**Product: two-station, five-axis welding positioner**

**Who needs it**
- Integrators who build robot welding cells, each fitted to one customer's site.
- The robot must keep welding one workpiece while an operator unloads and loads the next.

**Work and loads**
- 500 kg a station, fixture included, with its centre of mass up to 155 mm off the rotating axis; 952 N m peak about that axis.
- At the robot, the work turns without limit about its long axis and tilts through a full turn.
- Station change within 5 s, with both stations ready.
- Play on each work-moving axis: 1.5 arcmin at most.

**Must fit**
- Existing fixtures, 2,000 ± 2 mm over their end faces and up to 1,300 mm in swing. Each end takes four M12 screws on a 200 mm circle, and two M12 screws and two 10 mm dowels on a 350 mm circle.
- Robot controller with five servo axes at 200 V, 9.6 kW in all.
- Two welding returns of 350 A a station; no welding current through bearings.
- Air at 6 bar and ten 24 V signals to each turning fixture.

**Site**
- Rotating axis 900 to 1,200 mm above the floor when loading.
- Machine and work swing within a 5.5 m circle; mass up to 3,600 kg.
- Concrete floor, up to 10 mm out of level under the machine.
- Spatter and grinding dust, 5 to 40 °C.
- Operator shielded from the arc over a width of 2,400 mm, up to 2,000 mm above the floor.
- ISO 10218-2: the operator's station stands still during loading.

**Business**
- 60 a year, built to order.
- Works cost up to €65,000.
- The maker is a mid-sized machine builder that machines, fabricates and paints in house. It has regular suppliers of castings, forgings, mouldings, extrusions, gears, heat treatment, plating, drives and electrics.

The designer's answer:

## Getting a two-metre fixture past the floor

The fixture is held at both ends, so each station is a C-frame: a beam, a driven headstock and an idle tailstock. The frame is 2,645 mm long over its arm pads. Turned upright, it needs 1,323 mm below the tilt axis even if centred, but loading may not be higher than 1,200 mm.

I therefore lean the index axis 10° toward the operator. The rotating axis lies 1,350 mm out, so it sits at 1,070 mm for loading and at 1,539 mm at the robot. There the frame's lowest corner, 1,397 mm from the tilt axis, passes 28 mm above the floor. At the operator a tilted frame would hit the floor, so the head may index only with both frames level.

| Choice | Taken | Alternative | Why the alternative loses |
|---|---|---|---|
| Index axis | leaning 10° | upright | loading height above 1.3 m |
| Stations | two on one head | two machines side by side | two 2.79 m tilt circles make 5.6 m, before any robot track |
| Fixture support | both ends | overhung from one faceplate | 4.9 kN at 1 m puts 4.9 kN m on the rotate bearing |
| Index and tilt drive | offset reducer, pinion, geared slewing ring | in-line reducer | blocks the centre, where the leads must pass |
| Structure | welded plate | castings | 60 sets a year don't repay patterns for a 2.6 m beam |

A large hollow reducer would also leave the centre free. The cost aim favours the pinion drive, because tilt and rotate then share one reducer size on four of the five axes.

## Torque on five axes

| Axis | Payload asks | Drive gives at 82% efficiency | Rated / peak, speed |
|---|---|---|---|
| Index | one station full, one empty: 4,905 N × 1.505 m × sin 10° = 1,280 N m | 0.82 × 19.1 × 333 = 5,220 N m | 4,844 / 6,055 N m, 54°/s |
| Tilt | 4,905 N × 0.181 m = 890 N m | 0.82 × 12.7 × 290 = 3,020 N m | 2,533 / 3,166 N m, 62°/s |
| Rotate | 4,905 N × 0.155 m = 760 N m | 0.82 × 8.3 × 121 = 820 N m | 762 / 952 N m, 148°/s |

The tilt lever combines the 155 mm offset with the fixture's middle, which lies 94 mm from the tilt axis. The surplus there, 1,643 N m, must cover the frame's own imbalance, which is still to be summed. The motors are 3.0, 2.0 and 1.3 kW, which makes 9.6 kW for five.

With its load 1.505 m out, one full station puts 4,905 N × 1.505 m × cos 10° = 7.3 kN m on the index ring. The most loaded of its 16 M16 screws, on a 380 mm circle, sees 4 × 7.3 / (16 × 0.38) = 4.8 kN. The tilt ring carries an estimated 8.5 kN m, or 11.4 kN on the most loaded of 12 M12 screws.

Play comes from mesh and reducer. Each index and tilt reducer sits in a bore 1 mm wide of its pilot. A jack screw pushes it toward the ring until 0.03 mm of backlash is left, then its screws clamp it. On tilt that gives 0.03/192 rad, or 0.54 arcmin, plus 1 × 40/96 from the reducer: 0.95 arcmin. Index comes to 0.74. This needs ground teeth, which are bought outside.

## Head, beam and arms

Two 12 mm webs tie the head's drive faces together, so that a load on one station barely moves the other. The beam is a closed box of 12 mm plate behind a 25 mm front plate, because each arm twists it. The arms screw to pads that are milled in one plane after welding. Peelable shims then bring the two faceplates in line.

With the frame upright, the tailstock floats and the headstock carries all the weight. Its outer screw rows, 210 mm apart, see 4,905 × 0.907 / (0.21 × 2) = 10.6 kN a screw from a payload set 155 mm outward, which is modest beside the 80 kN or so of preload in a class 8.8 M16.

The tailstock spindle floats 6 mm against a wave spring, so the faceplates stand between 1,997 and 2,003 mm apart.

## Leads through turning joints

Leads for the tilt and rotate motors, welding returns, signals and air rise through the hollow index bore, where half a turn over 0.61 m makes 295°/m. All but the tilt motors' leads go on through the tilt bores. Tilt runs 180° each way from level. I give each bundle a loop through the head and an acetal eye, with at least 1,030 mm free: 180/1.03 = 175°/m. If the 0.56 m beyond the eye took all the twist, it would be 321°/m, against cables rated 360°/m.

Rotation is endless, so air and signals use a rotary union with a slip ring. Two sprung brushes carry the returns from a silver-plated copper ring. A laminate disc and bushes insulate the headstock hub; ceramic balls insulate the tailstock.

## Stopping the head

Two single-use dampers of 3.5 kJ end the index swing. The loaded head carries an estimated 2.1 kJ. The drive adds 6,055 N m × 50/368 rad = 0.8 kJ. The motor's 4.5 kg rotor, 104 mm across, adds up to 0.3 kJ at 3,000 rpm. That makes 3.2 kJ, under a tenth below the limit, so the head's inertia must be summed from the model, and a stronger damper taken if it's higher.

## What is made, and how

| Pieces | Material | Process and what it asks |
|---|---|---|
| Walls, ribs, box plates | S235 | laser or plasma cut, some folded, welded; threads cut after welding |
| Seats, arm flanges and pads | S235, S355 | welded, stress-relieved, then milled, with stock left on the seats |
| Faceplates, index ring | S355 | cut, ground flat, milled, nickel-plated |
| Gear guards, covers | DC01 sheet | laser cut; folded walls welded to flat feet and lids |
| Screen | S355 tube, DC01 sheet | mitred, vented, stitch-welded |
| Hubs, adapters, spindles | C45 | turned |
| Bearing housing | cast iron | sand-cast; a 252 × 166 mm bar would weigh 65 kg, mostly chips |
| Pinions | 42CrMo4 | hobbed, induction-hardened, ground |
| Cable guides, combs, eyes | acetal | turned, milled or laser cut; the guides' and eyes' mouths eased |
| Brush and hub insulation | phenolic laminate | milled |

Motors, reducers, slewing rings, bearings, unions, connectors and dampers are bought.

## Building it and keeping it running

1. Level and anchor the lower pedestal; screw on the upper one with its index drive.
2. Set the index mesh, fit the guard, then crane on the head.
3. Fit the tilt drives through the head's sides, set their meshes, and add guide tubes and cable eyes.
4. Screw on the beams, then the finished arms.
5. Pull the cables with both frames level and without twist; close the covers and fit the screen.

Each guard is split, so its nose comes off to grease the teeth or reset the mesh. The rotate reducer comes out through the arm's tip, and the brushes are changed from behind.

## Check against the brief

- **500 kg at 155 mm, 952 N m:** met for torque. The rotate rating clears the static load by only 2 N m, so the drag of seals and brushes has to come out of the motor's 820 N m; the peak leaves 190 N m for drag and acceleration. Held still, the load takes at most 760/121 = 6.3 of the motor's 8.3 N m; the peak takes 1.16 times its rated torque, and the amplifier gives 28 A against 11 A rated. The frame's stiffness and the rotate reducer's bearings are to be tested under full load.
- **Full tilt, endless rotation:** met. The 28 mm over the floor allows nothing to lie there.
- **Fixtures:** met for length and screw pattern; the beam's face lies 750 mm from the axis, 100 mm clear of a 1,300 mm swing.
- **Station change:** to be tested. With about 4,700 kg m² and 1.0 rad/s², it takes 180/54 + 0.94 = 4.3 s.
- **Play:** to be tested. Rotate has only its reducer's, under 1 arcmin. The figures for index and tilt hold at the tightest tooth; ring runout adds to them elsewhere, for which tilt has 0.55 arcmin left, or 0.03 mm at the teeth.
- **Controller:** met, five axes and 9.6 kW.
- **Returns, air and signals:** to be tested for resistance, heating at 350 A, insulation and leaks; the slip ring has 12 ways.
- **Loading height:** met, 1,070 mm.
- **Swing circle:** met, 4.56 m of 5.5 m with a 1,300 mm fixture.
- **Mass:** met, 3,232 kg of 3,600 kg.
- **Floor:** met. Eight levelling screws hold the base 20 mm above the floor's highest point, and are long enough to reach 10 mm further down elsewhere.
- **Spatter, dust and temperature:** to be tested; felt strips close the gear guards, but the copper ring and brushes still need a cover, which the model lacks.
- **Arc screen:** missed in part. It is 2,750 mm wide and reaches 2,289 mm, but is open below 1,314 mm. If its sheet ended at the rail and posts, it would also leave gaps of 12 mm over the head and up to 103 mm beside its chamfers. The sheet therefore reaches in to the head, which leaves slits of 3 to 6 mm there. A gap of 23 mm stays beside each side cover, so that the cover can come off. The arc would reach the operator through these openings, so before release they must be closed by panels that turn with the head, and by fixed ones only where nothing swings through. The model doesn't have any of these panels yet. A turning panel 1,375 mm out sinks by 1,375 × sin 10° = 239 mm on its way past the operator, so it can't reach down to the floor. Still to be worked out are where turning and fixed panels meet, how the slit between them is kept dark, and how the side covers then come off. An estimated 60 kg of sheet and tube, at most 1.4 m from the index axis, adds no more than 60 × 1.4² = 118 kg m² to the head's 4,700, so the station change stays at about 4.3 s.
- **Operator's station still:** to be tested. It relies on the safety unit, as does the tilt range, which has no hard stop. The performance level of both functions must be worked out before release.
- **Works cost:** not costed; parts and hours must first be priced against the €65,000. The shared reducer, welded plate and pinion drives serve it.

design.py (build123d, millimetres) builds the pieces and their assembly, and ends with product, the parts list, where each made piece names the folder of its shop programs. Its other words: bodies: what moves as one, the first standing still; joins: how the copies of a body hold; joints: a tree, each at 0 in the pose drawn; stops: copies that meet at the end of a range; couples: gears, screws, belts and cables; springs: their two ends; cables: drawn only; order: each copy with the way it comes from, and how far; show: about six seconds of the product at work; stands: false if it is held, hung or bolted down; mounted: what a wall, door or bench holds; carries: the load of its use; yearly: how many are made in a year; spec: the ratings, loads, sizes and flows of such a product; drives: what moves each axis; tools: tool points with their payload; tolerances: datums, sizes and fits that matter, by piece. Part 1 of 4:

FILE: design.py
"""Five-axis, two-station welding positioner with C-frames, 500 kg a station.

A welded pedestal leans toward the loading side and carries the indexing head. Each side of the head tilts
a C-frame, whose headstock rotates the work. Index and tilt are hollow: a servomotor and a cycloidal reducer
stand off the axis and turn a pinion on a geared slewing ring. Rotate is driven in line by motor and reducer.

Three frames are used. Floor: z up. Leaning: origin where index and tilt axes cross, x along the tilt axis,
z along the index axis. C-frame: as leaning, with y along the beam and the headstock at -y.
"""

from collections import namedtuple
from math import acos, atan2, cos, degrees, dist, pi, radians, sin, tan

from build123d import *


# ---------------------------------------------------------------- patterns

def polar(radius, angle):
    return radius * cos(radians(angle)), radius * sin(radians(angle))


def ring(radius, count, start=0):
    return [polar(radius, start + 360 * k / count) for k in range(count)]


def around(count, *angles):
    """A group of angles, repeated evenly round the circle."""
    return [360 * k / count + angle for k in range(count) for angle in angles]


def grid(xs, ys):
    return [(x, y) for x in xs for y in ys]


def both(size):
    return -size, size


def shifted(points, by):
    return [(x + by[0], y + by[1]) for x, y in points]


def about_x(half):
    """A half outline and its mirror image in the x axis."""
    return [*half, *[(x, -y) for x, y in reversed(half) if y]]


def about_y(half):
    return [*half, *[(-x, y) for x, y in reversed(half) if x]]


def inset(line, by):
    """The line that runs beside an open line, on its left."""
    ways = [atan2(b[1] - a[1], b[0] - a[0]) for a, b in zip(line, line[1:])]
    moved = []
    for (x, y), a, b in zip(line, [ways[0], *ways], [*ways, ways[-1]]):
        reach = by / (1 + cos(b - a))
        moved.append((x - reach * (sin(a) + sin(b)), y + reach * (cos(a) + cos(b))))
    return moved


# ---------------------------------------------------------------- main sizes

LEAN = 10
LOADING_HEIGHT = 1070
BEAM_FACE = 600
ROTATE_X = BEAM_FACE + 750
CROSSING = LOADING_HEIGHT + ROTATE_X * sin(radians(LEAN))
FACEPLATE_GAP = 2000
FLOAT = 6  # the tailstock rests drawn back by half of this, and a fixture's screws pull it forward
HEAD_FACE_Y = -1095
TAIL_FACE_Y = HEAD_FACE_Y + FACEPLATE_GAP + FLOAT / 2
PAYLOAD, PAYLOAD_OFFSET = 500, 155

PLATE = 25  # seats, drive faces and flanges
SKIM = 1  # taken off a plate where it seats
FLANGE = PLATE - SKIM
SEAT = 2  # depth of a slewing ring's register
SHEET, SHEET_BEND = 3, 3
LEAD = 0.5  # lead-in chamfer
EDGE_BREAK = 0.4  # on the cut edges that a hand meets
PLAY, REGISTER_PLAY = 0.04, 0.2  # off the diameter of a pilot: in a turned or bored seat, and in the wide milled seat of a plate
CLEAR = {4: 4.5, 5: 5.5, 6: 6.6, 8: 9, 10: 11, 12: 13.5, 16: 17.5, 20: 22}
COUNTERBORE = {8: 15, 10: 18, 12: 20, 16: 25}
SUNK = {size: size + 1 for size in COUNTERBORE}  # depth of a counterbore
PITCH = {4: 0.7, 5: 0.8, 6: 1, 8: 1.25, 10: 1.5, 12: 1.75, 16: 2, 20: 2.5}
TAP_DRILL = {4: 3.3, 5: 4.2, 6: 5, 8: 6.8, 10: 8.5, 12: 10.2, 16: 14, 18: 17, 20: 17.5}
COUNTERSINK = 2.24  # diameters, ISO 10642
WASHER_T = {6: 1.6, 8: 2, 12: 2.5, 20: 3}
DOWEL, BIG_DOWEL = 10, 12
DOWEL_IN, SHORT_DOWEL_IN = 20, 16  # pressed in so deep


def on_floor(x, z):
    """A point of the leaning frame, as x and z over the floor."""
    a = radians(LEAN)
    return x * cos(a) + z * sin(a), CROSSING - x * sin(a) + z * cos(a)


# ---------------------------------------------------------------- pedestal

BASE_X, BASE_Y = (-545, 315), (-750, 480)
BASE_Z, BASE_T = 20, 30
BASE_TOP = BASE_Z + BASE_T
BASE_RIM = 22
RIM_X, RIM_Y = (BASE_X[0] + BASE_RIM, BASE_X[1] - BASE_RIM), (BASE_Y[0] + BASE_RIM, BASE_Y[1] - BASE_RIM)
LEVELLERS = [*grid(RIM_X[:1], [-660, -290, -30, 390]), *grid(RIM_X[1:], [-660, 390]), *grid([-60], RIM_Y)]
ANCHORS = grid([RIM_X[0], -200, -130, RIM_X[1]], RIM_Y)
PAD_D, PAD_H, PAD_FLOOR, LEVELLER_LONG = 64, 12, 8, 80
EARTH_POINT, LUG_T, LUG_LONG, LUG_BARREL = (-156, -545), 2, 32, 8  # just inside the open window

WALL = 20  # of pedestal and head
PEDESTAL_X, PEDESTAL_Y = 315, (-605, 350)
PEDESTAL_MID, PEDESTAL_LONG = sum(PEDESTAL_Y) / 2, PEDESTAL_Y[1] - PEDESTAL_Y[0]
SPLIT = -868  # the sloping joint between lower and upper pedestal
ROBOT_X, FLARE_X = -280, 308
ROBOT_TOP, FLARE_TOP = on_floor(ROBOT_X, SPLIT - FLANGE), on_floor(FLARE_X, SPLIT - FLANGE)
ROBOT_FOOT = (ROBOT_TOP[0] - (ROBOT_TOP[1] - BASE_TOP) * tan(radians(LEAN)), BASE_TOP)
FLARE_FOOT = (260, BASE_TOP)
FLARE = degrees(atan2(FLARE_FOOT[0] - FLARE_TOP[0], FLARE_TOP[1] - BASE_TOP))
ROBOT_WALL_H = dist(ROBOT_TOP, ROBOT_FOOT) - WALL * tan(radians(LEAN))
FLARE_WALL_H = dist(FLARE_TOP, FLARE_FOOT) - WALL * tan(radians(FLARE))
PEDESTAL_SEAMS = [(0, BASE_TOP), on_floor(0, SPLIT - FLANGE)]  # where the end walls are welded to base plate and flange
WINDOW, WINDOW_AT = (190, 115), (-156, 132)
RIB_Y, RIB_WINDOW, RIB_WINDOW_AT, BULKHEAD_WINDOW = -230, (400, 200), (-120, 220), (260, 240)

FLANGE_RIM = 60
FLANGE_SIZE = (740, PEDESTAL_LONG + 2 * FLANGE_RIM)
FLANGE_SCREWS = [*grid(both(345), [PEDESTAL_MID + 252 * k for k in range(-2, 3)]), *grid([0], [PEDESTAL_MID + 504 * k for k in (-1, 1)])]
FLANGE_DOWELS = [(345, PEDESTAL_MID - 126), (-345, PEDESTAL_MID + 378)]
FLANGE_OPENING = (460, 840)
FLANGE_WINDOWS = {-410: 280, 215: 150}  # under the index motor and behind the cables

TOP = -405  # upper face of the pedestal's top plate
UPPER_FOOT, UPPER_TOP = SPLIT + FLANGE, TOP - PLATE
TOP_NOSE, TOP_HALF, TOP_STEP = 303, 345, -320
TOP_OUTLINE = about_y([(TOP_NOSE, PEDESTAL_Y[0]), (TOP_NOSE, TOP_STEP), (TOP_HALF, TOP_STEP), (TOP_HALF, PEDESTAL_Y[1])])
CABLE_WINDOW = (170, 65)
DRAIN = (-450, -500)
VENT_FOOT = -580
VENTS, VENT_PITCH, VENT, VENT_Z = 8, 78, (110, 40), -505
COVER_X = PEDESTAL_X - WALL / 2
FRONT_SCREWS, VENT_SCREWS = grid(both(COVER_X), [-808, -515]), grid(both(COVER_X), [-565, -445])
BATTERY_AT, BATTERY_SCREWS, BATTERY_BRIM = (-215, -700), grid([0], both(50)), 4

# The connector plate covers the rear window from outside; three heavy sockets stand upright above it
INLET, INLET_T = (224, 149), 8
INLET_SCREWS = grid([-103, 0, 103], both(66))
SOCKETS = grid([WINDOW_AT[0] + 90 * k for k in (-1, 0, 1)], [295])
SOCKET_CUTOUT, SOCKET_SCREWS, SOCKET_TAP = (35, 82), grid(both(16), both(51.5)), 12  # size 16 B heavy-duty connector
WELD_SOCKETS, WELD_SOCKET_D, WELD_SOCKET_SCREWS = grid([-62, -6], both(28)), 34, [(-16, -17), (16, 17)]
AIR_PORTS, AIR_THREAD, AIR_HEXAGON, AIR_NUT_T = grid([62], both(28)), 20, 24, 5  # M20 x 1 bulkhead union
SOCKET_BRIM, SOCKET_BACK = 4, 22

# ---------------------------------------------------------------- drives

# Lengths run from the seat of the reducer's flange, +z toward its output.
# The screws of case and output hold by friction when the brake stops the loaded axis: on the smaller, eight pairs and two groups of four.
Reducer = namedtuple("Reducer", "ratio outside pilot body front rear output pitch_r screw case_angles long_screw adapter adapter_d sunk cavity sleeve "
                                "stem stem_top seal pinion_r output_angles dowel_r plug_way plug_aside washer")
REDUCER = Reducer(ratio=121, outside=208, pilot=176, body=46, front=20, rear=10, output=150, pitch_r=97, screw=8, case_angles=around(8, *both(12.5)),
                  long_screw=100, adapter=40, adapter_d=208, sunk=0, cavity=124, sleeve=36, stem=24, stem_top=-6, seal=(52, 7), pinion_r=56,
                  output_angles=around(2, 30, 70, 110, 150), dowel_r=38, plug_way=0, plug_aside=22.5, washer=(14, 1))
INDEX_REDUCER = Reducer(ratio=125, outside=238, pilot=198, body=62, front=24, rear=12, output=172, pitch_r=110, screw=12, case_angles=around(12, 0),
                        long_screw=120, adapter=56, adapter_d=244, sunk=16, cavity=150, sleeve=50, stem=32, stem_top=-12, seal=(68, 8), pinion_r=66,
                        output_angles=around(12, 15), dowel_r=42, plug_way=90, plug_aside=15, washer=(18, 1.5))
REDUCER_GRIP = 10  # under the screws in a headstock's web; index and tilt reducers are screwed on from the motor's side
OUTPUT_RECESS, OUTPUT_DEPTH, OUTPUT_PILOT, OUTPUT_TAP, OUTPUT_PIN = 50, 5, 4, 25, 13
SEAL_Z, MOTOR_RECESS = 10, 7  # from the motor's face

# IEC servo flanges: 130 square with a 110 pilot on a 145 circle, 180 square with a 114.3 pilot on a 200 circle
Motor = namedtuple("Motor", "square pilot pitch_r screw flange shaft shaft_long key stator core brake end_screw plug plug_y")
POWER_THREAD, LARGE_THREAD, SIGNAL_THREAD = 23, 40, 17  # M23, M40 and M17 round connectors
POWER_Y, SIGNAL_Y = 18, -20
ROTATE_MOTOR = Motor(square=130, pilot=110, pitch_r=72.5, screw=8, flange=12, shaft=22, shaft_long=50, key=(6, 6, 32), stator=86, core=72, brake=38,
                     end_screw=8, plug=POWER_THREAD, plug_y=POWER_Y)
TILT_MOTOR = ROTATE_MOTOR._replace(stator=145, plug=LARGE_THREAD, plug_y=0)
INDEX_MOTOR = Motor(square=180, pilot=114.3, pitch_r=100, screw=12, flange=18, shaft=35, shaft_long=70, key=(10, 8, 50), stator=150, core=104,
                    brake=48, end_screw=12, plug=LARGE_THREAD, plug_y=12)
ENCODER_D, ENCODER_LONG, SHAFT_TAP = 100, 32, 22
SOCKET_OUT, PLUG_REACH = 25, {SIGNAL_THREAD: 30, POWER_THREAD: 30, LARGE_THREAD: 45}

Slew = namedtuple("Slew", "module teeth pinion face lift bore race rim inner_h outer_h inner_r outer_r screws screw nipple")
INDEX_SLEW = Slew(module=5, teeth=112, pinion=42, face=45, lift=8, bore=330, race=442, rim=540, inner_h=64, outer_h=72, inner_r=190, outer_r=247,
                  screws=16, screw=16, nipple=90)
TILT_SLEW = Slew(module=4, teeth=96, pinion=40, face=40, lift=4, bore=210, race=292, rim=368, inner_h=49, outer_h=55, inner_r=124, outer_r=166,
                 screws=12, screw=12, nipple=180)
SLEW_TAP = 32
# Rings and pinions have ground flanks. A jack screw moves the reducer in its wide bore until 0.03 of backlash is left at the tightest
# tooth, and its screws then clamp it. With the reducer's own, that leaves 0.75 arcmin of play on index and 0.95 on tilt.
MESH_SETTING, TOOTH_THINNING = 1, 0.015
JACK_LONG, JACK_Z = 25, 10
JACK_BLOCK, JACK_GAP, JACK_DROP = (50, 35), 10, 20
PINION_GRIP, PIN_LONG, PIN_PLAY = 35, 30, 0.06


def centres(slew):
    return slew.module * (slew.teeth + slew.pinion) / 2


def case_screws(reducer):
    return [polar(reducer.pitch_r, angle) for angle in reducer.case_angles]


def pinion_screws(reducer):
    return [polar(reducer.pinion_r, angle) for angle in reducer.output_angles]


def motor_screws(motor):
    return ring(motor.pitch_r, 4, 45)


def motor_face(reducer):
    return -reducer.body - reducer.adapter


def plug_height(reducer):
    return -reducer.body - reducer.rear - 7


def plug_seats(reducer):
    """Grease fill and drain, on the side where a cover comes off."""
    ways = [(*polar(1, reducer.plug_way + a), 0) for a in both(reducer.plug_aside)]
    return [Plane(Vector(way) * reducer.adapter_d / 2 + (0, 0, plug_height(reducer)), x_dir=(0, 0, 1), z_dir=way) for way in ways]


def grease_port(slew):
    return polar(slew.inner_r, slew.nipple)


def inner_screws(slew):
    return ring(slew.inner_r, slew.screws, 180 / slew.screws)


def outer_screws(slew):
    return ring(slew.outer_r, slew.screws, 180 / slew.screws)


TUBE_D, TUBE_BORE, TUBE_LONG, TUBE_FLANGE, TUBE_FLANGE_T = 140, 128, 125, 192, 8
TUBE_SCREWS = ring(84, 4, 45)
# A lead snaps through a neck into its hole. Its plugs pass the opening of an index comb; a frame's combs go in after the leads.
COMB_T, COMB_R, COMB_OPENING, COMB_PLAY, COMB_NECK = 10, 50, 80, 0.5, 2
GROMMET_SQUEEZE = 1
# Each station's leads, in their order round the index axis: diameter, and place in the frame's combs
LEADS = {"air": (10, 22, -11), "return 2": (18, 0, -13), "signal": (8, 22, 11), "return 1": (18, 0, 13), "encoder": (8, -22, -11),
         "power": (12, -22, 11), "tilt power": (14,), "tilt encoder": (8,)}
FRAME_LEADS = [name for name, (_, *place) in LEADS.items() if place]
LEAD_ANGLES = {name: 180 * (k + 0.5) / len(LEADS) + (90 if name in FRAME_LEADS else -90) for k, name in enumerate(LEADS)}
# A frame's leads take the tilt's twist in a loop: they rise on the far side of the head's comb, run side by side toward the other drive
# face, and turn back through an eye, which carries them and lets them turn. From there they run free along the tilt axis
LOOP_X, LOOP_Y, LOOP_R, LOOP_PITCH, LOOP_FOOT = -145, 75, 90, 20, 15
EYE_Y, EYE_Z, EYE_D, EYE_BORE, EYE_T, EYE_CHAMFER = 80, 50, 94, 70, 25, 3
EYE_FOOT, EYE_FOOT_T, EYE_FILLET, EYE_SCREWS = 170, 12, 6, grid(both(68), [EYE_T / 2])
EYE_TAB, EYE_TAB_UP, EYE_TAB_LEAD, EYE_TAB_PLAY = (20, 6), 40, 1, 0.5
SWITCH_R, SWITCH_D, SWITCH_LONG, SWITCH_GAP = 130, 18, 90, 3  # screwed in, set and locked from below
SENSOR_THREAD, SENSOR_OUT, SENSOR_PLUG = 12, 12, 30  # M12 round connectors
SWITCH_SOCKET = Plane((0, 0, -SWITCH_LONG - SENSOR_OUT), x_dir=(1, 0, 0), z_dir=(0, 0, -1))
CAM_D, CAM_LONG, CAM_THREAD = 36, 65, 20
PLUG_THREAD = 14

# ---------------------------------------------------------------- gear guards, nose toward +x

# A guard is split: its nose slides off on its own, and bares the pinion for greasing and for setting the mesh
Guard = namedtuple("Guard", "half height opening foot_end split screws felt")
GUARD_FOOT, GUARD_SEAM = 22, 1.5
FELT_WIDE, FELT_T = 10, 3  # squeezed to 2
INDEX_GUARD = Guard(half=[(600, 0), (600, 92), (150, 320), (-130, 320), (-320, 135), (-320, 0)], height=60, opening=576, foot_end=605, split=0,
                    screws=about_x([(585, 114), (185, 317), (-100, 333), (-333, 100)]), felt=600)
TILT_GUARD = Guard(half=[(375, 0), (375, 82), (88, 212), (-88, 212), (-212, 88), (-212, 0)], height=49, opening=398, foot_end=385, split=240,
                   screws=about_x([(360, 103), (255, 151), (170, 189), (-115, 203), (-225, 70)]), felt=404)
TOP_GUARD_SCREWS = [(y, -x) for x, y in INDEX_GUARD.screws]
COVER_RING_D, COVER_RING_T, COVER_RING_SCREWS = 690, 6, ring(282, 6, 30)
INDEX_RING_D, INDEX_RING_BORE = 592, 430
INDEX_DOWEL = (0, INDEX_SLEW.outer_r)

# ---------------------------------------------------------------- head and screen

HEAD_X, HEAD_Y, HEAD_BOTTOM, HEAD_TOP = 310, 389, -285, 236
HEAD_INSIDE = HEAD_X - PLATE
FLOOR_Y, LID_Y, LID_T, WAIST = 345, 312, 12, (-165, 150)
FLOOR_TOP, WALL_TOP = HEAD_BOTTOM + PLATE, HEAD_TOP - LID_T
HEAD_OUTLINE = about_y([(FLOOR_Y, FLOOR_TOP), (HEAD_Y, WAIST[0]), (HEAD_Y, WAIST[1]), (LID_Y, WALL_TOP)])
INDEX_RING_Z = TOP - SEAT + INDEX_SLEW.outer_h - SEAT
INDEX_RING_H = HEAD_BOTTOM + SEAT - INDEX_RING_Z
LEDGE_WIDE = HEAD_Y - LID_Y + WALL
EDGE_X = HEAD_X - PLATE / 2
LID_SCREWS = grid(both(EDGE_X), [*both(100), *both(290)])
LID_PLUGS = grid(both(170), [0])
SIDE_COVER_HOLES = grid([-EDGE_X, 0, EDGE_X], [WAIST[0] + WALL / 2, WAIST[1] - WALL / 2])
SIDE_COVER_BOLT = SIDE_COVER_HOLES[3]  # behind the screen's post, where only a spanner reaches
SIDE_COVER_SCREWS = [hole for hole in SIDE_COVER_HOLES if hole != SIDE_COVER_BOLT]
# Two shear webs tie the drive faces together: 500 kg on one station move the other by 0.04
HEAD_WEB_OUT, HEAD_WEB_T, HEAD_WEB_WINDOW = 164, 12, (280, 160)
HEAD_WEB_IN = HEAD_WEB_OUT - HEAD_WEB_T
TILT_ZERO = (-265, 0)  # a pin through drive face and hub plate finds the level frame's zero
SIGHT_HOLE, SIGHT_D = (-268, 0), 20
HOIST_RINGS = grid(both(305), [190])
STRIKER_T, STRIKER_Z, STRIKER_END = 50, (-333, -243), 20.5  # its ends point to the index axis
STRIKER_SCREWS = grid([45 * k for k in range(-2, 3)], [HEAD_BOTTOM + PLATE / 2])
STOP_R, STOP_ANGLE = 368, 26
STOP_T, STOP_H, STOP_HEAD, STOP_FOOT = 40, 115, 35, (120, 12)
BUFFER_D, BUFFER_LONG, BUFFER_STROKE, BUFFER_Z, BUFFER_STUD = 40, 90, 50, -311, 20

SCREEN_Y, SCREEN_Z, NOTCH_Y = 1375, (10, 1000), 415
SCREEN_TUBE, SCREEN_WALL, SCREEN_SHEET, SCREEN_GAP, VENT_HOLE = 30, 3, 2, 3, 5
FOOT, FOOT_Y, FOOT_SCREW_X = (280, 50, 12), 285, 115
RAIL_TOP, RAIL_LOW, RAIL_NOTCH = SCREEN_Z[1] - SCREEN_TUBE / 2, SCREEN_Z[0] + SCREEN_TUBE / 2, HEAD_TOP + FOOT[2] + SCREEN_TUBE / 2
POST_OUT, POST_IN = SCREEN_Y - SCREEN_TUBE / 2, NOTCH_Y + SCREEN_TUBE / 2
# length on the centre line, and the mitre at each end
SCREEN_TUBES = {"top rail": (2 * POST_OUT, 45, -45), "end post": (RAIL_TOP - RAIL_LOW, 45, -45), "bottom rail": (POST_OUT - POST_IN, 45, -45),
                "inner post": (RAIL_NOTCH - RAIL_LOW, 45, 45), "notch rail": (2 * POST_IN, -45, 45),
                "centre post": (RAIL_TOP - RAIL_NOTCH - SCREEN_TUBE, 0, 0)}

# ---------------------------------------------------------------- beam

OUTPUT_X = HEAD_X - SEAT + TILT_SLEW.outer_h - SEAT
OUTPUT_D, OUTPUT_BORE, OUTPUT_T = 430, 280, 24
HUB_PLATE_T, HUB_PLATE_SIZE, HUB_PLATE_LEAD = 18, (594, 280), 1.5
HUB_PLATE_PILOT = PLATE - HUB_PLATE_T
BEAM_BACK = OUTPUT_X + OUTPUT_T + HUB_PLATE_T
BEAM_SCREWS = [polar(200, side + a) for side in (90, 270) for a in (-26, -13, 13, 26)]  # clear of the beam plate's edge
BEAM_DOWEL = (196, 0)
HUB_BORE, BEAM_BORE = 150, 90
FRAME_COMB, FRAME_COMB_SCREWS = (134, 48), ring(54, 2)
HUB_CLAMPS = grid(both(260), both(70))  # hold the hub plate down while it is milled
BOX_FRONT = BEAM_FACE - PLATE
BOX_WALL, BOX_BEND = 12, 20
BOX_MID, BOX_END, BOX_TAPER = 138, 100, 750
BEAM_Y, BEAM_CHAMFER = (-1343, 1210), 88
END_T, END_BEND, END_HOLE, END_HOLE_AT = 8, 10, 70, 54  # the holes take the crane's hooks
MID_RIBS, END_RIBS, RIB_HOLE = both(330), (-950, 850), (120, 110)
HEAD_PAD, HEAD_PAD_Z = (-1385, -1110), 185
TAIL_PAD, TAIL_PAD_Z = (925, 1260), 160
# The arms' pads are butt-welded to the ends of the beam plate, and then milled into one plane
PAD_SKIM, BEAM_PLATE_Y, BEAM_PLATE_END = 2, (HEAD_PAD[1] + 10, TAIL_PAD[0] - 10), 152
BEAM_PLATE_HALF = [(BEAM_PLATE_Y[1], BEAM_PLATE_END), (880, BEAM_PLATE_END), (866, 166), (-510, 166), (-524, BEAM_PLATE_END),
                   (BEAM_PLATE_Y[0], BEAM_PLATE_END)]
HEAD_ARM_SCREWS, HEAD_ARM_DOWELS = grid([-1345, -1240, -1135], both(160)), [(-1292, 160), (-1188, -160)]
TAIL_ARM_SCREWS, TAIL_ARM_DOWELS = grid([950, 1040, 1130, 1220], both(125)), [(1175, 125), (1085, -125)]
HEAD_WAY, HEAD_WAY_Y = (32, 70), -1182  # cable ways
TAIL_WAY, TAIL_WAY_Y = (80, 70), 1085
HATCH, HATCH_WINDOW, HATCH_SCREWS = (195, 140), (140, 90), grid(both(84), both(58))
HATCH_T, HATCH_SEAT_T = 6, 18  # sunk in the beam's face, which a fixture of 1500 just clears
HATCH_OPENING = (HATCH[0] + 2, HATCH[1] + 2)
BACK_HATCH, BACK_HATCH_Y, BACK_WINDOW, BACK_SCREWS = (270, 170), -670, (210, 110), grid(both(120), both(72))

# ---------------------------------------------------------------- headstock

SHIM, SHIM_D = 1, 48  # one on each screw of an arm, peeled to bring the two faceplates in line
ARM_SEAT = BEAM_FACE - PAD_SKIM
ARM_FOOT = ARM_SEAT + SHIM
ARM_ROOT, ARM_TIP = ARM_FOOT + FLANGE, 1505
WEB = 20
FACEPLATE_D, FACEPLATE_T = 400, 24
HEAD_WEB_Y, HEAD_ARM_Z, HEAD_ARM_WALL = -1145, 142, 12
HEAD_ROOT_Y, HEAD_TIP_Y, HEAD_KNEE = -1358, -1285, 700
HEAD_INNER = HEAD_ARM_Z - HEAD_ARM_WALL
TIP_T = 6
HEAD_ARM_ENDS = (ARM_ROOT, ARM_TIP - TIP_T)
BOX_X, BOX_BACK_T = 1190, 12
REDUCER_Y = HEAD_WEB_Y - WEB + SKIM
TIP_SCREW_Z = both(100)
TIP_SCREWS = grid([HEAD_TIP_Y + BOX_BACK_T / 2, HEAD_WEB_Y - WEB / 2], TIP_SCREW_Z)
TIP_EYE = (HEAD_WEB_Y - WEB / 2, 0)  # takes an eye bolt
ARM_PLUG = (ROTATE_X, -1192)
DUCT_WIDE, DUCT_BRIM, DUCT_H = 140, 30, 42
DUCT_SCREWS = grid([ARM_ROOT + 60, BOX_X - 60], both(DUCT_WIDE / 2 + 19))
WEB_DUCT_SCREWS = [(x - ROTATE_X, y) for x, y in DUCT_SCREWS]
BLANK, BLANK_X, BLANK_SCREWS = (104, 40, 8), 1005, [(-42, -10), (42, 10)]
COVER_ENDS, COVER_Z, COVER_CHAMFER, COVER_END_Y, COVER_T = (-158, 80), 80, 40, -1413, 2  # from the rotating axis
COVER_HALF = [(COVER_ENDS[1], 0), (COVER_ENDS[1], COVER_Z - COVER_CHAMFER), (COVER_ENDS[1] - COVER_CHAMFER, COVER_Z),
              (COVER_ENDS[0] + COVER_CHAMFER, COVER_Z), (COVER_ENDS[0], COVER_Z - COVER_CHAMFER), (COVER_ENDS[0], 0)]
COVER_SCREWS = grid([COVER_ENDS[0] + 10, COVER_ENDS[1] - 10], both(COVER_Z - 10))
COVER_VENTS, COVER_VENT_D = [(-40, -15), (15, 0)], 8
MOTOR_OPENING = about_x([(74, 50), (50, 74), (-120, 74), (-144, 50)])
HUB_D, HUB_PILOT = 148, 32  # wide enough for the reducer's eight screws
HUB_H = HEAD_FACE_Y - FACEPLATE_T - REDUCER_Y - REDUCER.front
# A disc and eight bushes of laminate, fitted dry, insulate the hub; the faceplate's dowels bear the brake's torque alone
HUB_SPIGOT, HUB_DISC_D, HUB_DISC_T = 40, 156, 2
HUB_POCKET, HUB_FLOOR, BUSH_HOLE, BUSH_T = 28, 7, 15, 2
HUB_DOWEL, HUB_DOWELS, HUB_DOWEL_IN, HUB_DOWEL_HOLE = 16, ring(58, 2), 18, 14
FACEPLATE_SCREWS = ring(36, 4, 45)
FIXTURE_SCREWS, FIXTURE_DOWELS = [*ring(100, 4), *ring(175, 2, 90)], ring(175, 2)
ROTATE_ZERO = FIXTURE_DOWELS[1]  # a pin through this hole and the arm's web finds the faceplate's zero
KEY_SLOT, KEY_SLOT_AT = (44, 24), polar(138, -18)

# ---------------------------------------------------------------- tailstock

TAIL_WEB_Y, TAIL_ARM_Z, TAIL_WALL, TAIL_BEND, LIP = 982, 155, 8, 10, 63
TAIL_ROOT_DEEP, TAIL_TIP_DEEP = 260, 178
TAIL_SLOPE = degrees(atan2(TAIL_ROOT_DEEP - TAIL_TIP_DEEP, ARM_TIP - ARM_ROOT))
TAIL_LONG = ARM_TIP - TAIL_WALL - ARM_ROOT
TAIL_HOLES, TAIL_HOLE_Y, TAIL_HOLE_D = (683, 1087, 1135, 1183, 1442), 57, 20
LIP_HOLES = grid([40 + 122 * k for k in range(5)], [47])
TIP_HOLES = grid([TAIL_HOLE_Y], [-55, 0, 55])
PLATE_SCREWS_OUT = [polar(52, c + a) for c in (0, 120, 240) for a in (-30, 0, 30)]
PLATE_SCREWS_IN = [polar(31, c + a) for c in (0, 120, 240) for a in (-21, 21)]
PLATE_HOLES, PLATE_HOLE_D = [polar(r, 120) for r in (140, 165, 190)], 5
COLLECTOR_D, COLLECTOR_BORE, COLLECTOR_T, COLLECTOR_SCREWS = 440, 256, 6, ring(145, 6, 30)
COLLECTOR_SLOT_R, COLLECTOR_SPOKES, COLLECTOR_SPOKE = (202, 214), 12, 8
# along the spindle, from the arm's inner face
PLATE_BACK = TAIL_FACE_Y + FACEPLATE_T - TAIL_WEB_Y
BEARING, BEARING_Z = (60, 110, 22), (-2, 80)  # 6212
WAVE_SPRING = (92, 103, 20)  # holds the bearings back against the cap with 700 N: more than spindle, faceplate and brush springs ask
WAVE_SEAT = BEARING_Z[0] - WAVE_SPRING[2]
HOUSING_D, HOUSING_LONG, HOUSING_FLANGE, HOUSING_FLANGE_T, HOUSING_BOSS, HOUSING_NOSE = 160, 120, 252, 14, 208, -46
HOUSING_SCREWS, CAP_R, CAP_T, CAP_TAP = ring(115, 8, 22.5), 68, 12, 24
CAP_SCREWS = ring(CAP_R, 4, 45)
SPINDLE_FLANGE, SPINDLE_PILOT, SPINDLE_END, SPINDLE_BORE, SPINDLE_TAP = 130, 42, 120, 17.5, 25
HOUSING_MOUTH, HOUSING_LAND, HOUSING_STEP = SPINDLE_FLANGE + 4, 90, -27
SPINDLE_BACK, SPINDLE_NOSE = HOUSING_STEP - 2, PLATE_BACK - 10
# The fixture's air coupling and socket stand on the spindle's nose, under the face of the faceplate; their ports run into its bore.
PORTS, PORT_THREAD, PORT_PITCH, PORT_TAP, PORT_DEEP, BORE_END = ring(10.5, 2, 180), 16, 1.5, 13, 55, SPINDLE_NOSE + 22
OUTLET_D, OUTLET_H, OUTLET_SHANK, OUTLET_ENTRY = 19, 12, 10, 5
LOCKNUT = (80, 11)  # KM12
# The union's stator rides on its rotor; a post on the cap only keeps it from turning.
UNION_D, UNION_BODY, UNION_TOP, UNION_Z = 164, 68, 124, HOUSING_LONG + CAP_T + 22
UNION_HEXAGON, UNION_SEAT, UNION_STUB = 36, SPINDLE_END - UNION_Z, 20
POST_AT, POST_D, POST_LONG, POST_STUD = (CAP_R, 0), 16, 45, 10
SPINDLE_LEADS = {"air": (8, -3), "signal": (5, 4.5)}  # diameter, and place off the axis
UNION_SOCKET, UNION_PORT = (Plane((-UNION_D / 2 - SENSOR_OUT, y, 20), x_dir=(0, 0, 1), z_dir=(-1, 0, 0)) for y in both(11))
# The brushes are changed from behind, through the window in the arm.
BRUSH_D, BRUSH_LONG, BRUSH_SPIGOT, BRUSH_X = 40, 25, 5, -174
BRUSHES, BRUSH_TOP = grid([BRUSH_X], both(30)), PLATE_BACK + COLLECTOR_T + BRUSH_LONG
HOLDER, HOLDER_X, HOLDER_SCREWS = (98, 140, 32), -180, grid([-212], both(45))
INSULATOR, INSULATOR_SCREWS = (98, 196, 10), grid([-212, -150], both(84))
BRUSH_CAP, BRUSH_CAP_SCREWS = (44, 108, 10), grid([BRUSH_X + x for x in both(11)], [0])
SPRING_D, SPRING_WIRE, SPRING_FREE, SPRING_SEAT = 30, 2.5, 40, 3
SPRING_LONG = SPRING_SEAT - BRUSH_TOP
BRUSH_WINDOW, BRUSH_WINDOW_X = (78, 124), -188


# ================================================================ features

def level(z):
    return Plane.XY.offset(z)


def underside(z=0):
    """Looks down; its y is the piece's -y."""
    return Plane((0, 0, z), x_dir=(1, 0, 0), z_dir=(0, 0, -1))


def holes(points, d, on=Plane.XY, depth=None):
    with Locations(on), Locations(*points):
        Hole(d / 2, depth)


def counterbored(points, size, z, deep=None):
    with Locations(level(z)), Locations(*points):
        CounterBoreHole(CLEAR[size] / 2, COUNTERBORE[size] / 2, deep or SUNK[size])


def countersunk(points, size, z):
    with Locations(level(z)), Locations(*points):
        CounterSinkHole(CLEAR[size] / 2, COUNTERSINK * size / 2, counter_sink_angle=90)


def outline(points, corner=0):
    with BuildSketch() as sketch:
        Polygon(*points, align=None)
        if corner:
            fillet(sketch.vertices(), corner)
    return sketch.sketch


def panel(size, at=(0, 0), corner=0):
    return outline([(at[0] + i * size[0] / 2, at[1] + j * size[1] / 2) for i, j in ((-1, -1), (1, -1), (1, 1), (-1, 1))], corner)


def span(xs, ys, corner=0):
    return panel((xs[1] - xs[0], ys[1] - ys[0]), (sum(xs) / 2, sum(ys) / 2), corner)


def window(size, at=(0, 0), corner=10):
    extrude(panel(size, at, corner), 100, both=True, mode=Mode.SUBTRACT)


def folded(line, thick, radius):
    """The section of a folded sheet: one face follows the line, the metal lies on its left."""
    inner = inset(line, thick)
    with BuildSketch() as sketch:
        Polygon(*line, *reversed(inner), align=None)
        for a, b, c, i in zip(line, line[1:], line[2:], inner[1:]):
            left = (b[0] - a[0]) * (c[1] - b[1]) > (b[1] - a[1]) * (c[0] - b[0])
            fillet(sketch.vertices().sort_by_distance((*b, 0))[0], radius + thick * left)
            fillet(sketch.vertices().sort_by_distance((*i, 0))[0], radius + thick * (not left))
    return sketch.sketch


def turn(profile, at=(0, 0), mode=Mode.ADD):
    """Revolves a profile of radii and heights about an upright axis."""
    revolve(Pos(*at) * (Plane.XZ * outline(profile)), Axis((*at, 0), (0, 0, 1)), mode=mode)


def round_bar(d, z0, z1, at=(0, 0), mode=Mode.ADD):
    with Locations((*at, (z0 + z1) / 2)):
        Cylinder(d / 2, abs(z1 - z0), mode=mode)


def bore(d, z0, z1, at=(0, 0), inner=0):
    """A bore or ring-shaped register that is entered at z0, with a lead-in there."""
    lead = LEAD if z1 > z0 else -LEAD
    turn([(inner / 2, z0), (d / 2 + LEAD, z0), (d / 2, z0 + lead), (d / 2, z1), (inner / 2, z1)], at, Mode.SUBTRACT)


def gear(module, teeth, phase=0, root=0):
    """Involute spur teeth of 20 degrees."""
    pitch_r = module * teeth / 2
    base_r, tip_r, root_r = pitch_r * cos(radians(20)), pitch_r + module, pitch_r - 1.25 * module

    def half(r):
        roll = acos(min(base_r / r, 1))
        return degrees((pi * module / 2 - TOOTH_THINNING) / (2 * pitch_r) + tan(radians(20)) - radians(20) - tan(roll) + roll)

    step = 360 / teeth
    flank = [root_r, *(pitch_r + k * module for k in (-0.75, -0.3, 0.3)), tip_r]
    with BuildLine() as tooth:
        for side in both(1):
            for radii in (flank[:3], flank[2:]):
                ThreePointArc([polar(r, side * half(r)) for r in radii])
        ThreePointArc([polar(tip_r, s * half(tip_r)) for s in (-1, 0, 1)])
        ThreePointArc([polar(root_r, a) for a in (half(root_r), step / 2, step - half(root_r))])
    with BuildSketch() as sketch:
        add(Face(Wire([edge.rotate(Axis.Z, (k + phase) * step) for k in range(teeth) for edge in tooth.edges()])))
        if root:
            fillet(sketch.vertices().filter_by(lambda v: dist(tuple(v), (0, 0, 0)) < root_r + 0.01), root)
    return sketch.sketch


def reducer_seat(reducer, at, thick, wider=0):
    """Pilot bore, and spot face on the underside."""
    round_bar(reducer.outside + 4, 0, SKIM, at, Mode.SUBTRACT)
    bore(reducer.pilot + wider, SKIM, thick, at)


def pinion_seat(reducer, slew, at):
    """The slewing ring's register, and beside it the seat on which the reducer is shifted."""
    bore(slew.race, PLATE, PLATE - SEAT, inner=slew.bore - 10)
    holes(inner_screws(slew), slew.screw)
    holes([grease_port(slew)], 6)
    reducer_seat(reducer, at, PLATE, MESH_SETTING)
    holes(shifted(case_screws(reducer), at), reducer.screw)


def hexagon(across, z0, z1):
    with BuildSketch() as sketch:
        RegularPolygon(across / 2, 6, major_radius=False)
    extrude(level(z0) * sketch.sketch, z1 - z0)


# ================================================================ lower pedestal

def make_base_plate():
    with BuildPart() as part:
        extrude(span(BASE_X, BASE_Y, 8), BASE_T)
        holes(LEVELLERS, 20)
        holes(ANCHORS, CLEAR[20])
        holes([EARTH_POINT], 8)
    return part.part


PAD_PROFILE = [(0, 0), (PAD_D / 2 - 1, 0), (PAD_D / 2, 1), (PAD_D / 2, PAD_H - 4), (PAD_D / 2 - 4, PAD_H), (11, PAD_H), (10.25, PAD_H - 0.75),
               (10.25, PAD_FLOOR), (0, PAD_FLOOR)]


def make_levelling_pad():
    with BuildPart() as part:
        turn(PAD_PROFILE)
    return part.part


def make_front_wall():
    with BuildPart() as part:
        extrude(outline([ROBOT_FOOT, FLARE_FOOT, FLARE_TOP, ROBOT_TOP]), WALL)
        window(WINDOW, WINDOW_AT, 8)
    return part.part


def make_rear_wall():
    with BuildPart() as part:
        add(make_front_wall())
        holes(shifted(INLET_SCREWS, WINDOW_AT), 6)
        for at in SOCKETS:
            window(SOCKET_CUTOUT, at, 3)
            holes(shifted(SOCKET_SCREWS, at), 4, depth=SOCKET_TAP)
    return part.part


def make_robot_side_wall():
    with BuildPart() as part:
        extrude(span((-ROBOT_WALL_H, 0), (PEDESTAL_Y[0] + WALL, PEDESTAL_Y[1] - WALL)), WALL)
    return part.part


def make_flared_wall():
    with BuildPart() as part:
        extrude(span((0, FLARE_WALL_H), (PEDESTAL_Y[0] + WALL, PEDESTAL_Y[1] - WALL)), WALL)
    return part.part


def make_pedestal_rib():
    robot, flare = inset([ROBOT_TOP, ROBOT_FOOT], WALL), inset([FLARE_FOOT, FLARE_TOP], WALL)
    robot_top, flare_top = on_floor(ROBOT_X + WALL, SPLIT - FLANGE), on_floor(FLARE_X - WALL / cos(radians(LEAN + FLARE)), SPLIT - FLANGE)
    robot_foot, flare_foot = (robot[1][0] + (BASE_TOP - robot[1][1]) * tan(radians(LEAN)),
                              BASE_TOP), (flare[0][0] - (BASE_TOP - flare[0][1]) * tan(radians(FLARE)), BASE_TOP)
    with BuildPart() as part:
        extrude(outline([robot_foot, flare_foot, flare_top, robot_top]), WALL)
        window(RIB_WINDOW, RIB_WINDOW_AT, 40)
    return part.part


def make_lower_flange():
    with BuildPart() as part:
        extrude(panel(FLANGE_SIZE, (0, PEDESTAL_MID), 5), FLANGE)
        window(FLANGE_OPENING, (0, PEDESTAL_MID), 50)
        holes(FLANGE_SCREWS, 20)
        holes(FLANGE_DOWELS, BIG_DOWEL)
    return part.part


def make_connector_plate():
    with BuildPart() as part:
        extrude(panel(INLET, corner=6), INLET_T)
        holes(INLET_SCREWS, CLEAR[6])
        holes(WELD_SOCKETS, WELD_SOCKET_D + 1)
        holes([hole for at in WELD_SOCKETS for hole in shifted(WELD_SOCKET_SCREWS, at)], 4)
        holes(AIR_PORTS, AIR_THREAD + 0.5)
    return part.part


# ================================================================ upper pedestal

def make_upper_flange():
    with BuildPart() as part:
        extrude(panel(FLANGE_SIZE, (0, PEDESTAL_MID), 5), FLANGE)
        for y, long in FLANGE_WINDOWS.items():
            window((FLANGE_OPENING[0], long), (0, y), 50)
        holes([(0, 0)], TUBE_BORE)
        holes(TUBE_SCREWS, 8)
        holes(FLANGE_SCREWS, CLEAR[20])
        holes(FLANGE_DOWELS, BIG_DOWEL)
    return part.part


def make_upper_side_wall():
    with BuildPart() as part:
        extrude(span(PEDESTAL_Y, (UPPER_FOOT, UPPER_TOP)), WALL)
        holes(grid({z for _, z in FRONT_SCREWS}, [WALL / 2]), 8, Plane.YZ.offset(PEDESTAL_Y[0]), 18)
        holes(grid({z for _, z in VENT_SCREWS}, [WALL / 2]), 8, Plane.YZ.offset(PEDESTAL_Y[1]), 18)
    return part.part


def make_upper_window_wall():
    with BuildPart() as part:
        add(make_upper_side_wall())
        window((CABLE_WINDOW[0], 2 * CABLE_WINDOW[1]), (0, UPPER_FOOT))
        holes([DRAIN], 16)
    return part.part


def make_upper_rear_wall():
    with BuildPart() as part:
        extrude(span(both(PEDESTAL_X - WALL), (UPPER_FOOT, VENT_FOOT)), WALL)
    return part.part


def make_upper_bulkhead():
    with BuildPart() as part:
        extrude(span(both(PEDESTAL_X - WALL), (UPPER_FOOT, UPPER_TOP)), WALL)
        window(BULKHEAD_WINDOW, (0, (UPPER_FOOT + UPPER_TOP) / 2), 50)
        holes([(BATTERY_AT[0] + x, BATTERY_AT[1] + y) for x, y in BATTERY_SCREWS], 6)
    return part.part


def make_top_plate():
    with BuildPart() as part:
        extrude(outline(TOP_OUTLINE, 5), PLATE)
        pinion_seat(INDEX_REDUCER, INDEX_SLEW, (0, -centres(INDEX_SLEW)))
        holes([(0, 0)], TUBE_BORE)
        holes(TUBE_SCREWS, 8)
        holes(ring(SWITCH_R, 2), SWITCH_D)
        holes(TOP_GUARD_SCREWS, 6)
    return part.part


def make_front_cover():
    with BuildPart() as part:
        extrude(outline(about_y([(PEDESTAL_X + 3, UPPER_FOOT + 8), (PEDESTAL_X + 3, UPPER_TOP - 10), (TOP_NOSE, UPPER_TOP + 5), (TOP_NOSE, TOP)]), 2),
                SHEET)
        holes(FRONT_SCREWS, CLEAR[8])
    return part.part


def make_vent_cover():
    with BuildPart() as part:
        with BuildSketch():
            add(span(both(PEDESTAL_X + 3), (VENT_FOOT, TOP), 3))
            with Locations((0, VENT_Z)), GridLocations(VENT_PITCH, 0, VENTS, 1):
                SlotOverall(*VENT, rotation=90, mode=Mode.SUBTRACT)
        extrude(amount=SHEET)
        holes(VENT_SCREWS, CLEAR[8])
    return part.part


def make_stop_block():
    with BuildPart() as part:
        extrude(outline([(0, 0), (STOP_FOOT[0], 0), STOP_FOOT, (STOP_HEAD, STOP_H), (0, STOP_H)], 1), STOP_T)
        holes([(BUFFER_Z - TOP, STOP_T / 2)], 10, Plane.YZ, BUFFER_STUD + 5)
    return part.part


def make_jack_block():
    with BuildPart() as part:
        extrude(span(both(JACK_BLOCK[0] / 2), (-JACK_BLOCK[1], 0)), WALL)
        holes([(0, -JACK_DROP)], 10)
    return part.part


# ================================================================ guards

def guard_side(guard, nose):
    """All that lies on the nose's side of the seam, or on the other."""
    return span((guard.split + GUARD_SEAM / 2, guard.foot_end) if nose else (-1000, guard.split - GUARD_SEAM / 2), both(1000))


def guard_foot(guard, nose):
    with BuildPart() as part:
        with BuildSketch():
            add(outline(about_x(inset(guard.half, -GUARD_FOOT)[1:-1]), 10))
            add(guard_side(guard, nose), mode=Mode.INTERSECT)
            add(outline(about_x(inset(guard.half, SHEET + 2)[1:-1]), SHEET_BEND), mode=Mode.SUBTRACT)
        extrude(amount=SHEET)
        holes(guard.screws, CLEAR[6])
    return part.part


def guard_wall(guard, nose):
    x = guard.split + GUARD_SEAM / 2 * (1 if nose else -1)
    front, back = [p for p in guard.half[1:] if p[0] > x], [p for p in guard.half[:-1] if p[0] < x]
    (x0, y0), (x1, y1) = front[-1], back[0]
    end = (x, y0 + (y1 - y0) * (x - x0) / (x1 - x0))
    line = about_x([end, *reversed(front)])[::-1] if nose else about_x([end, *back])
    with BuildPart() as part:
        extrude(folded(line, SHEET, SHEET_BEND), guard.height - 2 * SHEET)
    return part.part


def guard_lid(guard, nose):
    with BuildPart() as part:
        with BuildSketch():
            add(outline(about_x(guard.half[1:-1]), SHEET + SHEET_BEND))
            add(guard_side(guard, nose), mode=Mode.INTERSECT)
        extrude(amount=SHEET)
        holes([(0, 0)], guard.opening)
    return part.part


def make_index_guard_foot():
    return guard_foot(INDEX_GUARD, nose=False)


def make_index_guard_wall():
    return guard_wall(INDEX_GUARD, nose=False)


def make_index_guard_lid():
    return guard_lid(INDEX_GUARD, nose=False)


def make_index_nose_foot():
    return guard_foot(INDEX_GUARD, nose=True)


def make_index_nose_wall():
    return guard_wall(INDEX_GUARD, nose=True)


def make_index_nose_lid():
    return guard_lid(INDEX_GUARD, nose=True)


def make_index_cover_ring():
    """Turns with the head and overhangs the guard."""
    with BuildPart() as part:
        round_bar(COVER_RING_D, 0, COVER_RING_T)
        holes([(0, 0)], INDEX_SLEW.rim + 2)
        countersunk(COVER_RING_SCREWS, 8, COVER_RING_T)
    return part.part


def make_tilt_guard_foot():
    return guard_foot(TILT_GUARD, nose=False)


def make_tilt_guard_wall():
    return guard_wall(TILT_GUARD, nose=False)


def make_tilt_guard_lid():
    return guard_lid(TILT_GUARD, nose=False)


def make_tilt_nose_foot():
    return guard_foot(TILT_GUARD, nose=True)


def make_tilt_nose_wall():
    return guard_wall(TILT_GUARD, nose=True)


def make_tilt_nose_lid():
    return guard_lid(TILT_GUARD, nose=True)

# ================================================================ made pieces of the drives

def adapter_profile(r, m):
    top, face, seal_r = -r.body, motor_face(r), r.seal[0] / 2
    floor, pilot_r, motor_r, out = face + SEAL_Z + r.seal[1], r.pilot / 2, m.pilot / 2, r.adapter_d / 2
    return [(motor_r + LEAD, face), (out - 1, face), (out, face + 1), (out, top - 1), (out - 1, top), (pilot_r + 0.7, top), (pilot_r, top - 1.5),
            (pilot_r, top - r.rear - 1), (r.cavity / 2, top - r.rear - 1), (r.cavity / 2, floor), (seal_r + LEAD, floor), (seal_r, floor - 1),
            (seal_r, face + SEAL_Z), (seal_r - 5, face + SEAL_Z), (seal_r - 5, face + MOTOR_RECESS), (motor_r, face + MOTOR_RECESS),
            (motor_r, face + LEAD)]


def adapter(r, m):
    with BuildPart() as part:
        turn(adapter_profile(r, m))
        holes(motor_screws(m), m.screw, level(motor_face(r)), 1.5 * m.screw + 6)
        for seat in plug_seats(r):
            holes([(0, 0)], TAP_DRILL[8], seat, (r.adapter_d - r.cavity) / 2 + 5)
            holes([(0, 0)], 8, seat, PLUG_THREAD)
    return part.part


def make_motor_adapter():
    with BuildPart() as part:
        add(adapter(REDUCER, ROTATE_MOTOR))
        holes(case_screws(REDUCER), REDUCER.screw, level(-REDUCER.body), 2 * REDUCER.screw + 2)
    return part.part


def make_tilt_motor_adapter():
    with BuildPart() as part:
        add(adapter(REDUCER, TILT_MOTOR))
        holes(case_screws(REDUCER), CLEAR[REDUCER.screw])
    return part.part


def make_index_motor_adapter():
    r = INDEX_REDUCER
    with BuildPart() as part:
        add(adapter(r, INDEX_MOTOR))
        holes(case_screws(r), CLEAR[r.screw])
        holes(case_screws(r), COUNTERBORE[r.screw], level(motor_face(r)), r.sunk)
    return part.part


SPIGOT_R = (OUTPUT_RECESS - PLAY) / 2
OUTPUT_SPIGOT = [(0, -OUTPUT_PILOT), (SPIGOT_R - LEAD, -OUTPUT_PILOT), (SPIGOT_R, LEAD - OUTPUT_PILOT), (SPIGOT_R, 0)]


def pinion_profile(slew, r):
    tip_r, foot = slew.module * (slew.pinion / 2 + 1), pinion_lift(slew, r)
    hub_r, top = r.pinion_r + 12, foot + slew.face
    return [*OUTPUT_SPIGOT, (hub_r - LEAD, 0), (hub_r, LEAD), (hub_r, foot - 1), (hub_r + 1, foot), (tip_r - 1, foot), (tip_r, foot + 1),
            (tip_r, top - 1), (tip_r - 1, top), (hub_r - 1, top), (hub_r - 2, top - 1), (hub_r - 2, PINION_GRIP + 0.8), (hub_r - 2.8, PINION_GRIP),
            (0, PINION_GRIP)]


def pinion_lift(slew, r):
    return FLANGE - r.front + slew.lift


def pinion(slew, r):
    top = pinion_lift(slew, r) + slew.face
    with BuildPart() as part:
        turn(pinion_profile(slew, r))
        extrude(gear(slew.module, slew.pinion, root=0.38 * slew.module), top, both=True, mode=Mode.INTERSECT)
        holes(pinion_screws(r), CLEAR[12])
        holes([(r.dowel_r, 0)], DOWEL)
    return part.part


def make_index_pinion():
    return pinion(INDEX_SLEW, INDEX_REDUCER)


def make_tilt_pinion():
    return pinion(TILT_SLEW, REDUCER)


def make_index_ring():
    with BuildPart() as part:
        r = (INDEX_RING_D - REGISTER_PLAY) / 2
        turn([(INDEX_RING_BORE / 2, 0), (r - LEAD, 0), (r, LEAD), (r, INDEX_RING_H - LEAD), (r - LEAD, INDEX_RING_H),
              (INDEX_RING_BORE / 2, INDEX_RING_H)])
        bore(INDEX_SLEW.rim, 0, SEAT)
        holes(outer_screws(INDEX_SLEW), CLEAR[16])
        holes([INDEX_DOWEL], BIG_DOWEL)
        holes(COVER_RING_SCREWS, TAP_DRILL[8])
        holes(COVER_RING_SCREWS, 8, depth=20)
    return part.part


def make_output_ring():
    with BuildPart() as part:
        round_bar(OUTPUT_D, 0, OUTPUT_T)
        bore(OUTPUT_BORE, OUTPUT_T, 0)
        bore(TILT_SLEW.rim, 0, SEAT)
        counterbored(outer_screws(TILT_SLEW), 12, OUTPUT_T)
        holes(BEAM_SCREWS, 16)
        holes([BEAM_DOWEL], BIG_DOWEL)
    return part.part


TUBE_PROFILE = [(TUBE_BORE / 2 + 2, 0), (TUBE_FLANGE / 2 - LEAD, 0), (TUBE_FLANGE / 2, LEAD), (TUBE_FLANGE / 2, TUBE_FLANGE_T),
                (TUBE_D / 2, TUBE_FLANGE_T), (TUBE_D / 2, TUBE_LONG - 1), (TUBE_D / 2 - 1, TUBE_LONG), (TUBE_BORE / 2 + 2, TUBE_LONG),
                (TUBE_BORE / 2, TUBE_LONG - 2), (TUBE_BORE / 2, 2)]


def make_cable_guide_tube():
    with BuildPart() as part:
        turn(TUBE_PROFILE)
        holes(TUBE_SCREWS, CLEAR[8])
    return part.part


def keyhole(d, place, long):
    """A lead's hole, with a neck that runs along the place's x."""
    with BuildSketch() as sketch, Locations(place):
        Circle((d + COMB_PLAY) / 2)
        Rectangle(long, d - COMB_NECK, align=(Align.MIN, Align.CENTER))
    extrude(sketch.sketch, COMB_T, mode=Mode.SUBTRACT)


def make_cable_comb():
    with BuildPart() as part:
        round_bar(TUBE_FLANGE, 0, COMB_T)
        holes(TUBE_SCREWS, CLEAR[8])
        holes([(0, 0)], COMB_OPENING)
        for name, angle in LEAD_ANGLES.items():
            for station in (0, 180):
                keyhole(LEADS[name][0], Rot(0, 0, angle + station) * Pos(COMB_R, 0) * Rot(0, 0, 180), COMB_R / 3)
    return part.part


def make_frame_cable_comb():
    with BuildPart() as part:
        extrude(panel(FRAME_COMB, corner=12), COMB_T)
        holes(FRAME_COMB_SCREWS, CLEAR[8])
        for d, *at in LEADS.values():
            if at:
                keyhole(d, Pos(*at) * Rot(0, 0, 90 if at[1] > 0 else -90), FRAME_COMB[1] / 2)
    return part.part


def make_cable_eye():
    """Its foot stands on y = 0, with a tab that locates it in a slot of the head's web."""
    reach = HEAD_WEB_IN - EYE_Y
    with BuildPart() as part:
        with BuildSketch() as plan:
            Polygon(*about_y([(EYE_FOOT / 2, 0), (EYE_FOOT / 2, EYE_FOOT_T), (EYE_D / 2, EYE_FOOT_T), (EYE_D / 2, reach)]), align=None)
            fillet(plan.vertices().group_by(Axis.Y)[1].sort_by(Axis.X)[1:3], EYE_FILLET)
            with Locations((0, reach)):
                Circle(EYE_D / 2)
            with Locations((-EYE_TAB_UP, 0)):
                Rectangle(*EYE_TAB, align=(Align.CENTER, Align.MAX))
            chamfer(plan.vertices().group_by(Axis.Y)[0], EYE_TAB_LEAD)
        extrude(amount=EYE_T)
        holes([(0, reach)], EYE_BORE)
        chamfer(part.edges(Select.LAST).filter_by(GeomType.CIRCLE), EYE_CHAMFER)
        holes(EYE_SCREWS, CLEAR[8], Plane.XZ)
    return part.part


CAM_PROFILE = [(0, 0), (CAM_D / 2 - 1, 0), (CAM_D / 2, 1), (CAM_D / 2, CAM_LONG - 1), (CAM_D / 2 - 1, CAM_LONG), (0, CAM_LONG)]


def make_station_cam():
    with BuildPart() as part:
        turn(CAM_PROFILE)
        holes([(0, 0)], 10, level(CAM_LONG), CAM_THREAD)
    return part.part


# ================================================================ head

def make_head_floor():
    with BuildPart() as part:
        extrude(panel((2 * HEAD_X, 2 * FLOOR_Y)), PLATE)
        bore(INDEX_RING_D, 0, SEAT, inner=INDEX_RING_BORE - 10)
        holes([(0, 0)], TUBE_D + 10)
        holes(TUBE_SCREWS, 8)
        holes(outer_screws(INDEX_SLEW), CLEAR[16])
        holes([INDEX_DOWEL], BIG_DOWEL)
        holes([(-SWITCH_R, 0)], CLEAR[10])
        holes([(y, z - HEAD_BOTTOM) for y, z in STRIKER_SCREWS], 12, Plane.YZ.offset(-HEAD_X), 25)
    return part.part


def make_drive_face():
    with BuildPart() as part:
        extrude(outline(HEAD_OUTLINE), PLATE)
        pinion_seat(REDUCER, TILT_SLEW, (centres(TILT_SLEW), 0))
        holes([(0, JACK_Z)], 10, Plane.YZ.offset(HEAD_Y), JACK_LONG + 10)
        holes([TILT_ZERO], DOWEL)
        holes([(0, 0)], TUBE_D + 1)
        holes(TUBE_SCREWS, 8)
        holes(TILT_GUARD.screws, 6)
        holes(HOIST_RINGS, 16)
        holes(grid({y for _, y in LID_SCREWS}, [PLATE / 2]), 8, Plane.XZ.offset(-WALL_TOP), 14)
        for side in both(HEAD_Y):
            holes(grid({z for _, z in SIDE_COVER_HOLES}, [PLATE / 2]), 8, Plane.YZ.offset(side), 18)
    return part.part


def make_head_web():
    with BuildPart() as part:
        extrude(span(both(HEAD_INSIDE), (FLOOR_TOP, WALL_TOP)), HEAD_WEB_T)
        window(HEAD_WEB_WINDOW, corner=40)
        window((EYE_T + EYE_TAB_PLAY, EYE_TAB[0] + EYE_TAB_PLAY), (LOOP_X - EYE_T / 2, EYE_Z + EYE_TAB_UP), corner=0.5)
        holes([(LOOP_X - back, EYE_Z + up) for up, back in EYE_SCREWS], 8)
    return part.part


def make_head_ledge():
    with BuildPart() as part:
        extrude(span(both(HEAD_INSIDE), (-LEDGE_WIDE, 0)), WALL)
        holes([(0, WALL / 2)], 8, Plane.XZ, 18)
    return part.part


def make_head_tie():
    with BuildPart() as part:
        extrude(span(both(HEAD_INSIDE), (WAIST[1], WALL_TOP)), WALL)
    return part.part


def make_head_lid():
    with BuildPart() as part:
        extrude(panel((2 * HEAD_X, 2 * LID_Y), corner=4), LID_T)
        holes(LID_SCREWS, CLEAR[8])
        holes([*LID_PLUGS, *grid(both(FOOT_SCREW_X), both(FOOT_Y))], 10)
    return part.part


def make_head_side_cover():
    """Its flat face lies on z = 0, with the skirt turned in toward -z."""
    skirt = [(FLOOR_TOP + 2, FLOOR_Y - HEAD_Y + 2), (WAIST[0] - 2, 0), (WAIST[1] + 3, 0)]
    with BuildPart() as part:
        extrude(Plane.YZ * folded(skirt, SHEET, SHEET_BEND), HEAD_X - 1, both=True)
        holes(SIDE_COVER_HOLES, CLEAR[8])
        holes([SIGHT_HOLE], SIGHT_D)
    return part.part


def striker_half(z):
    return (HEAD_X + z) * tan(radians(STRIKER_END))
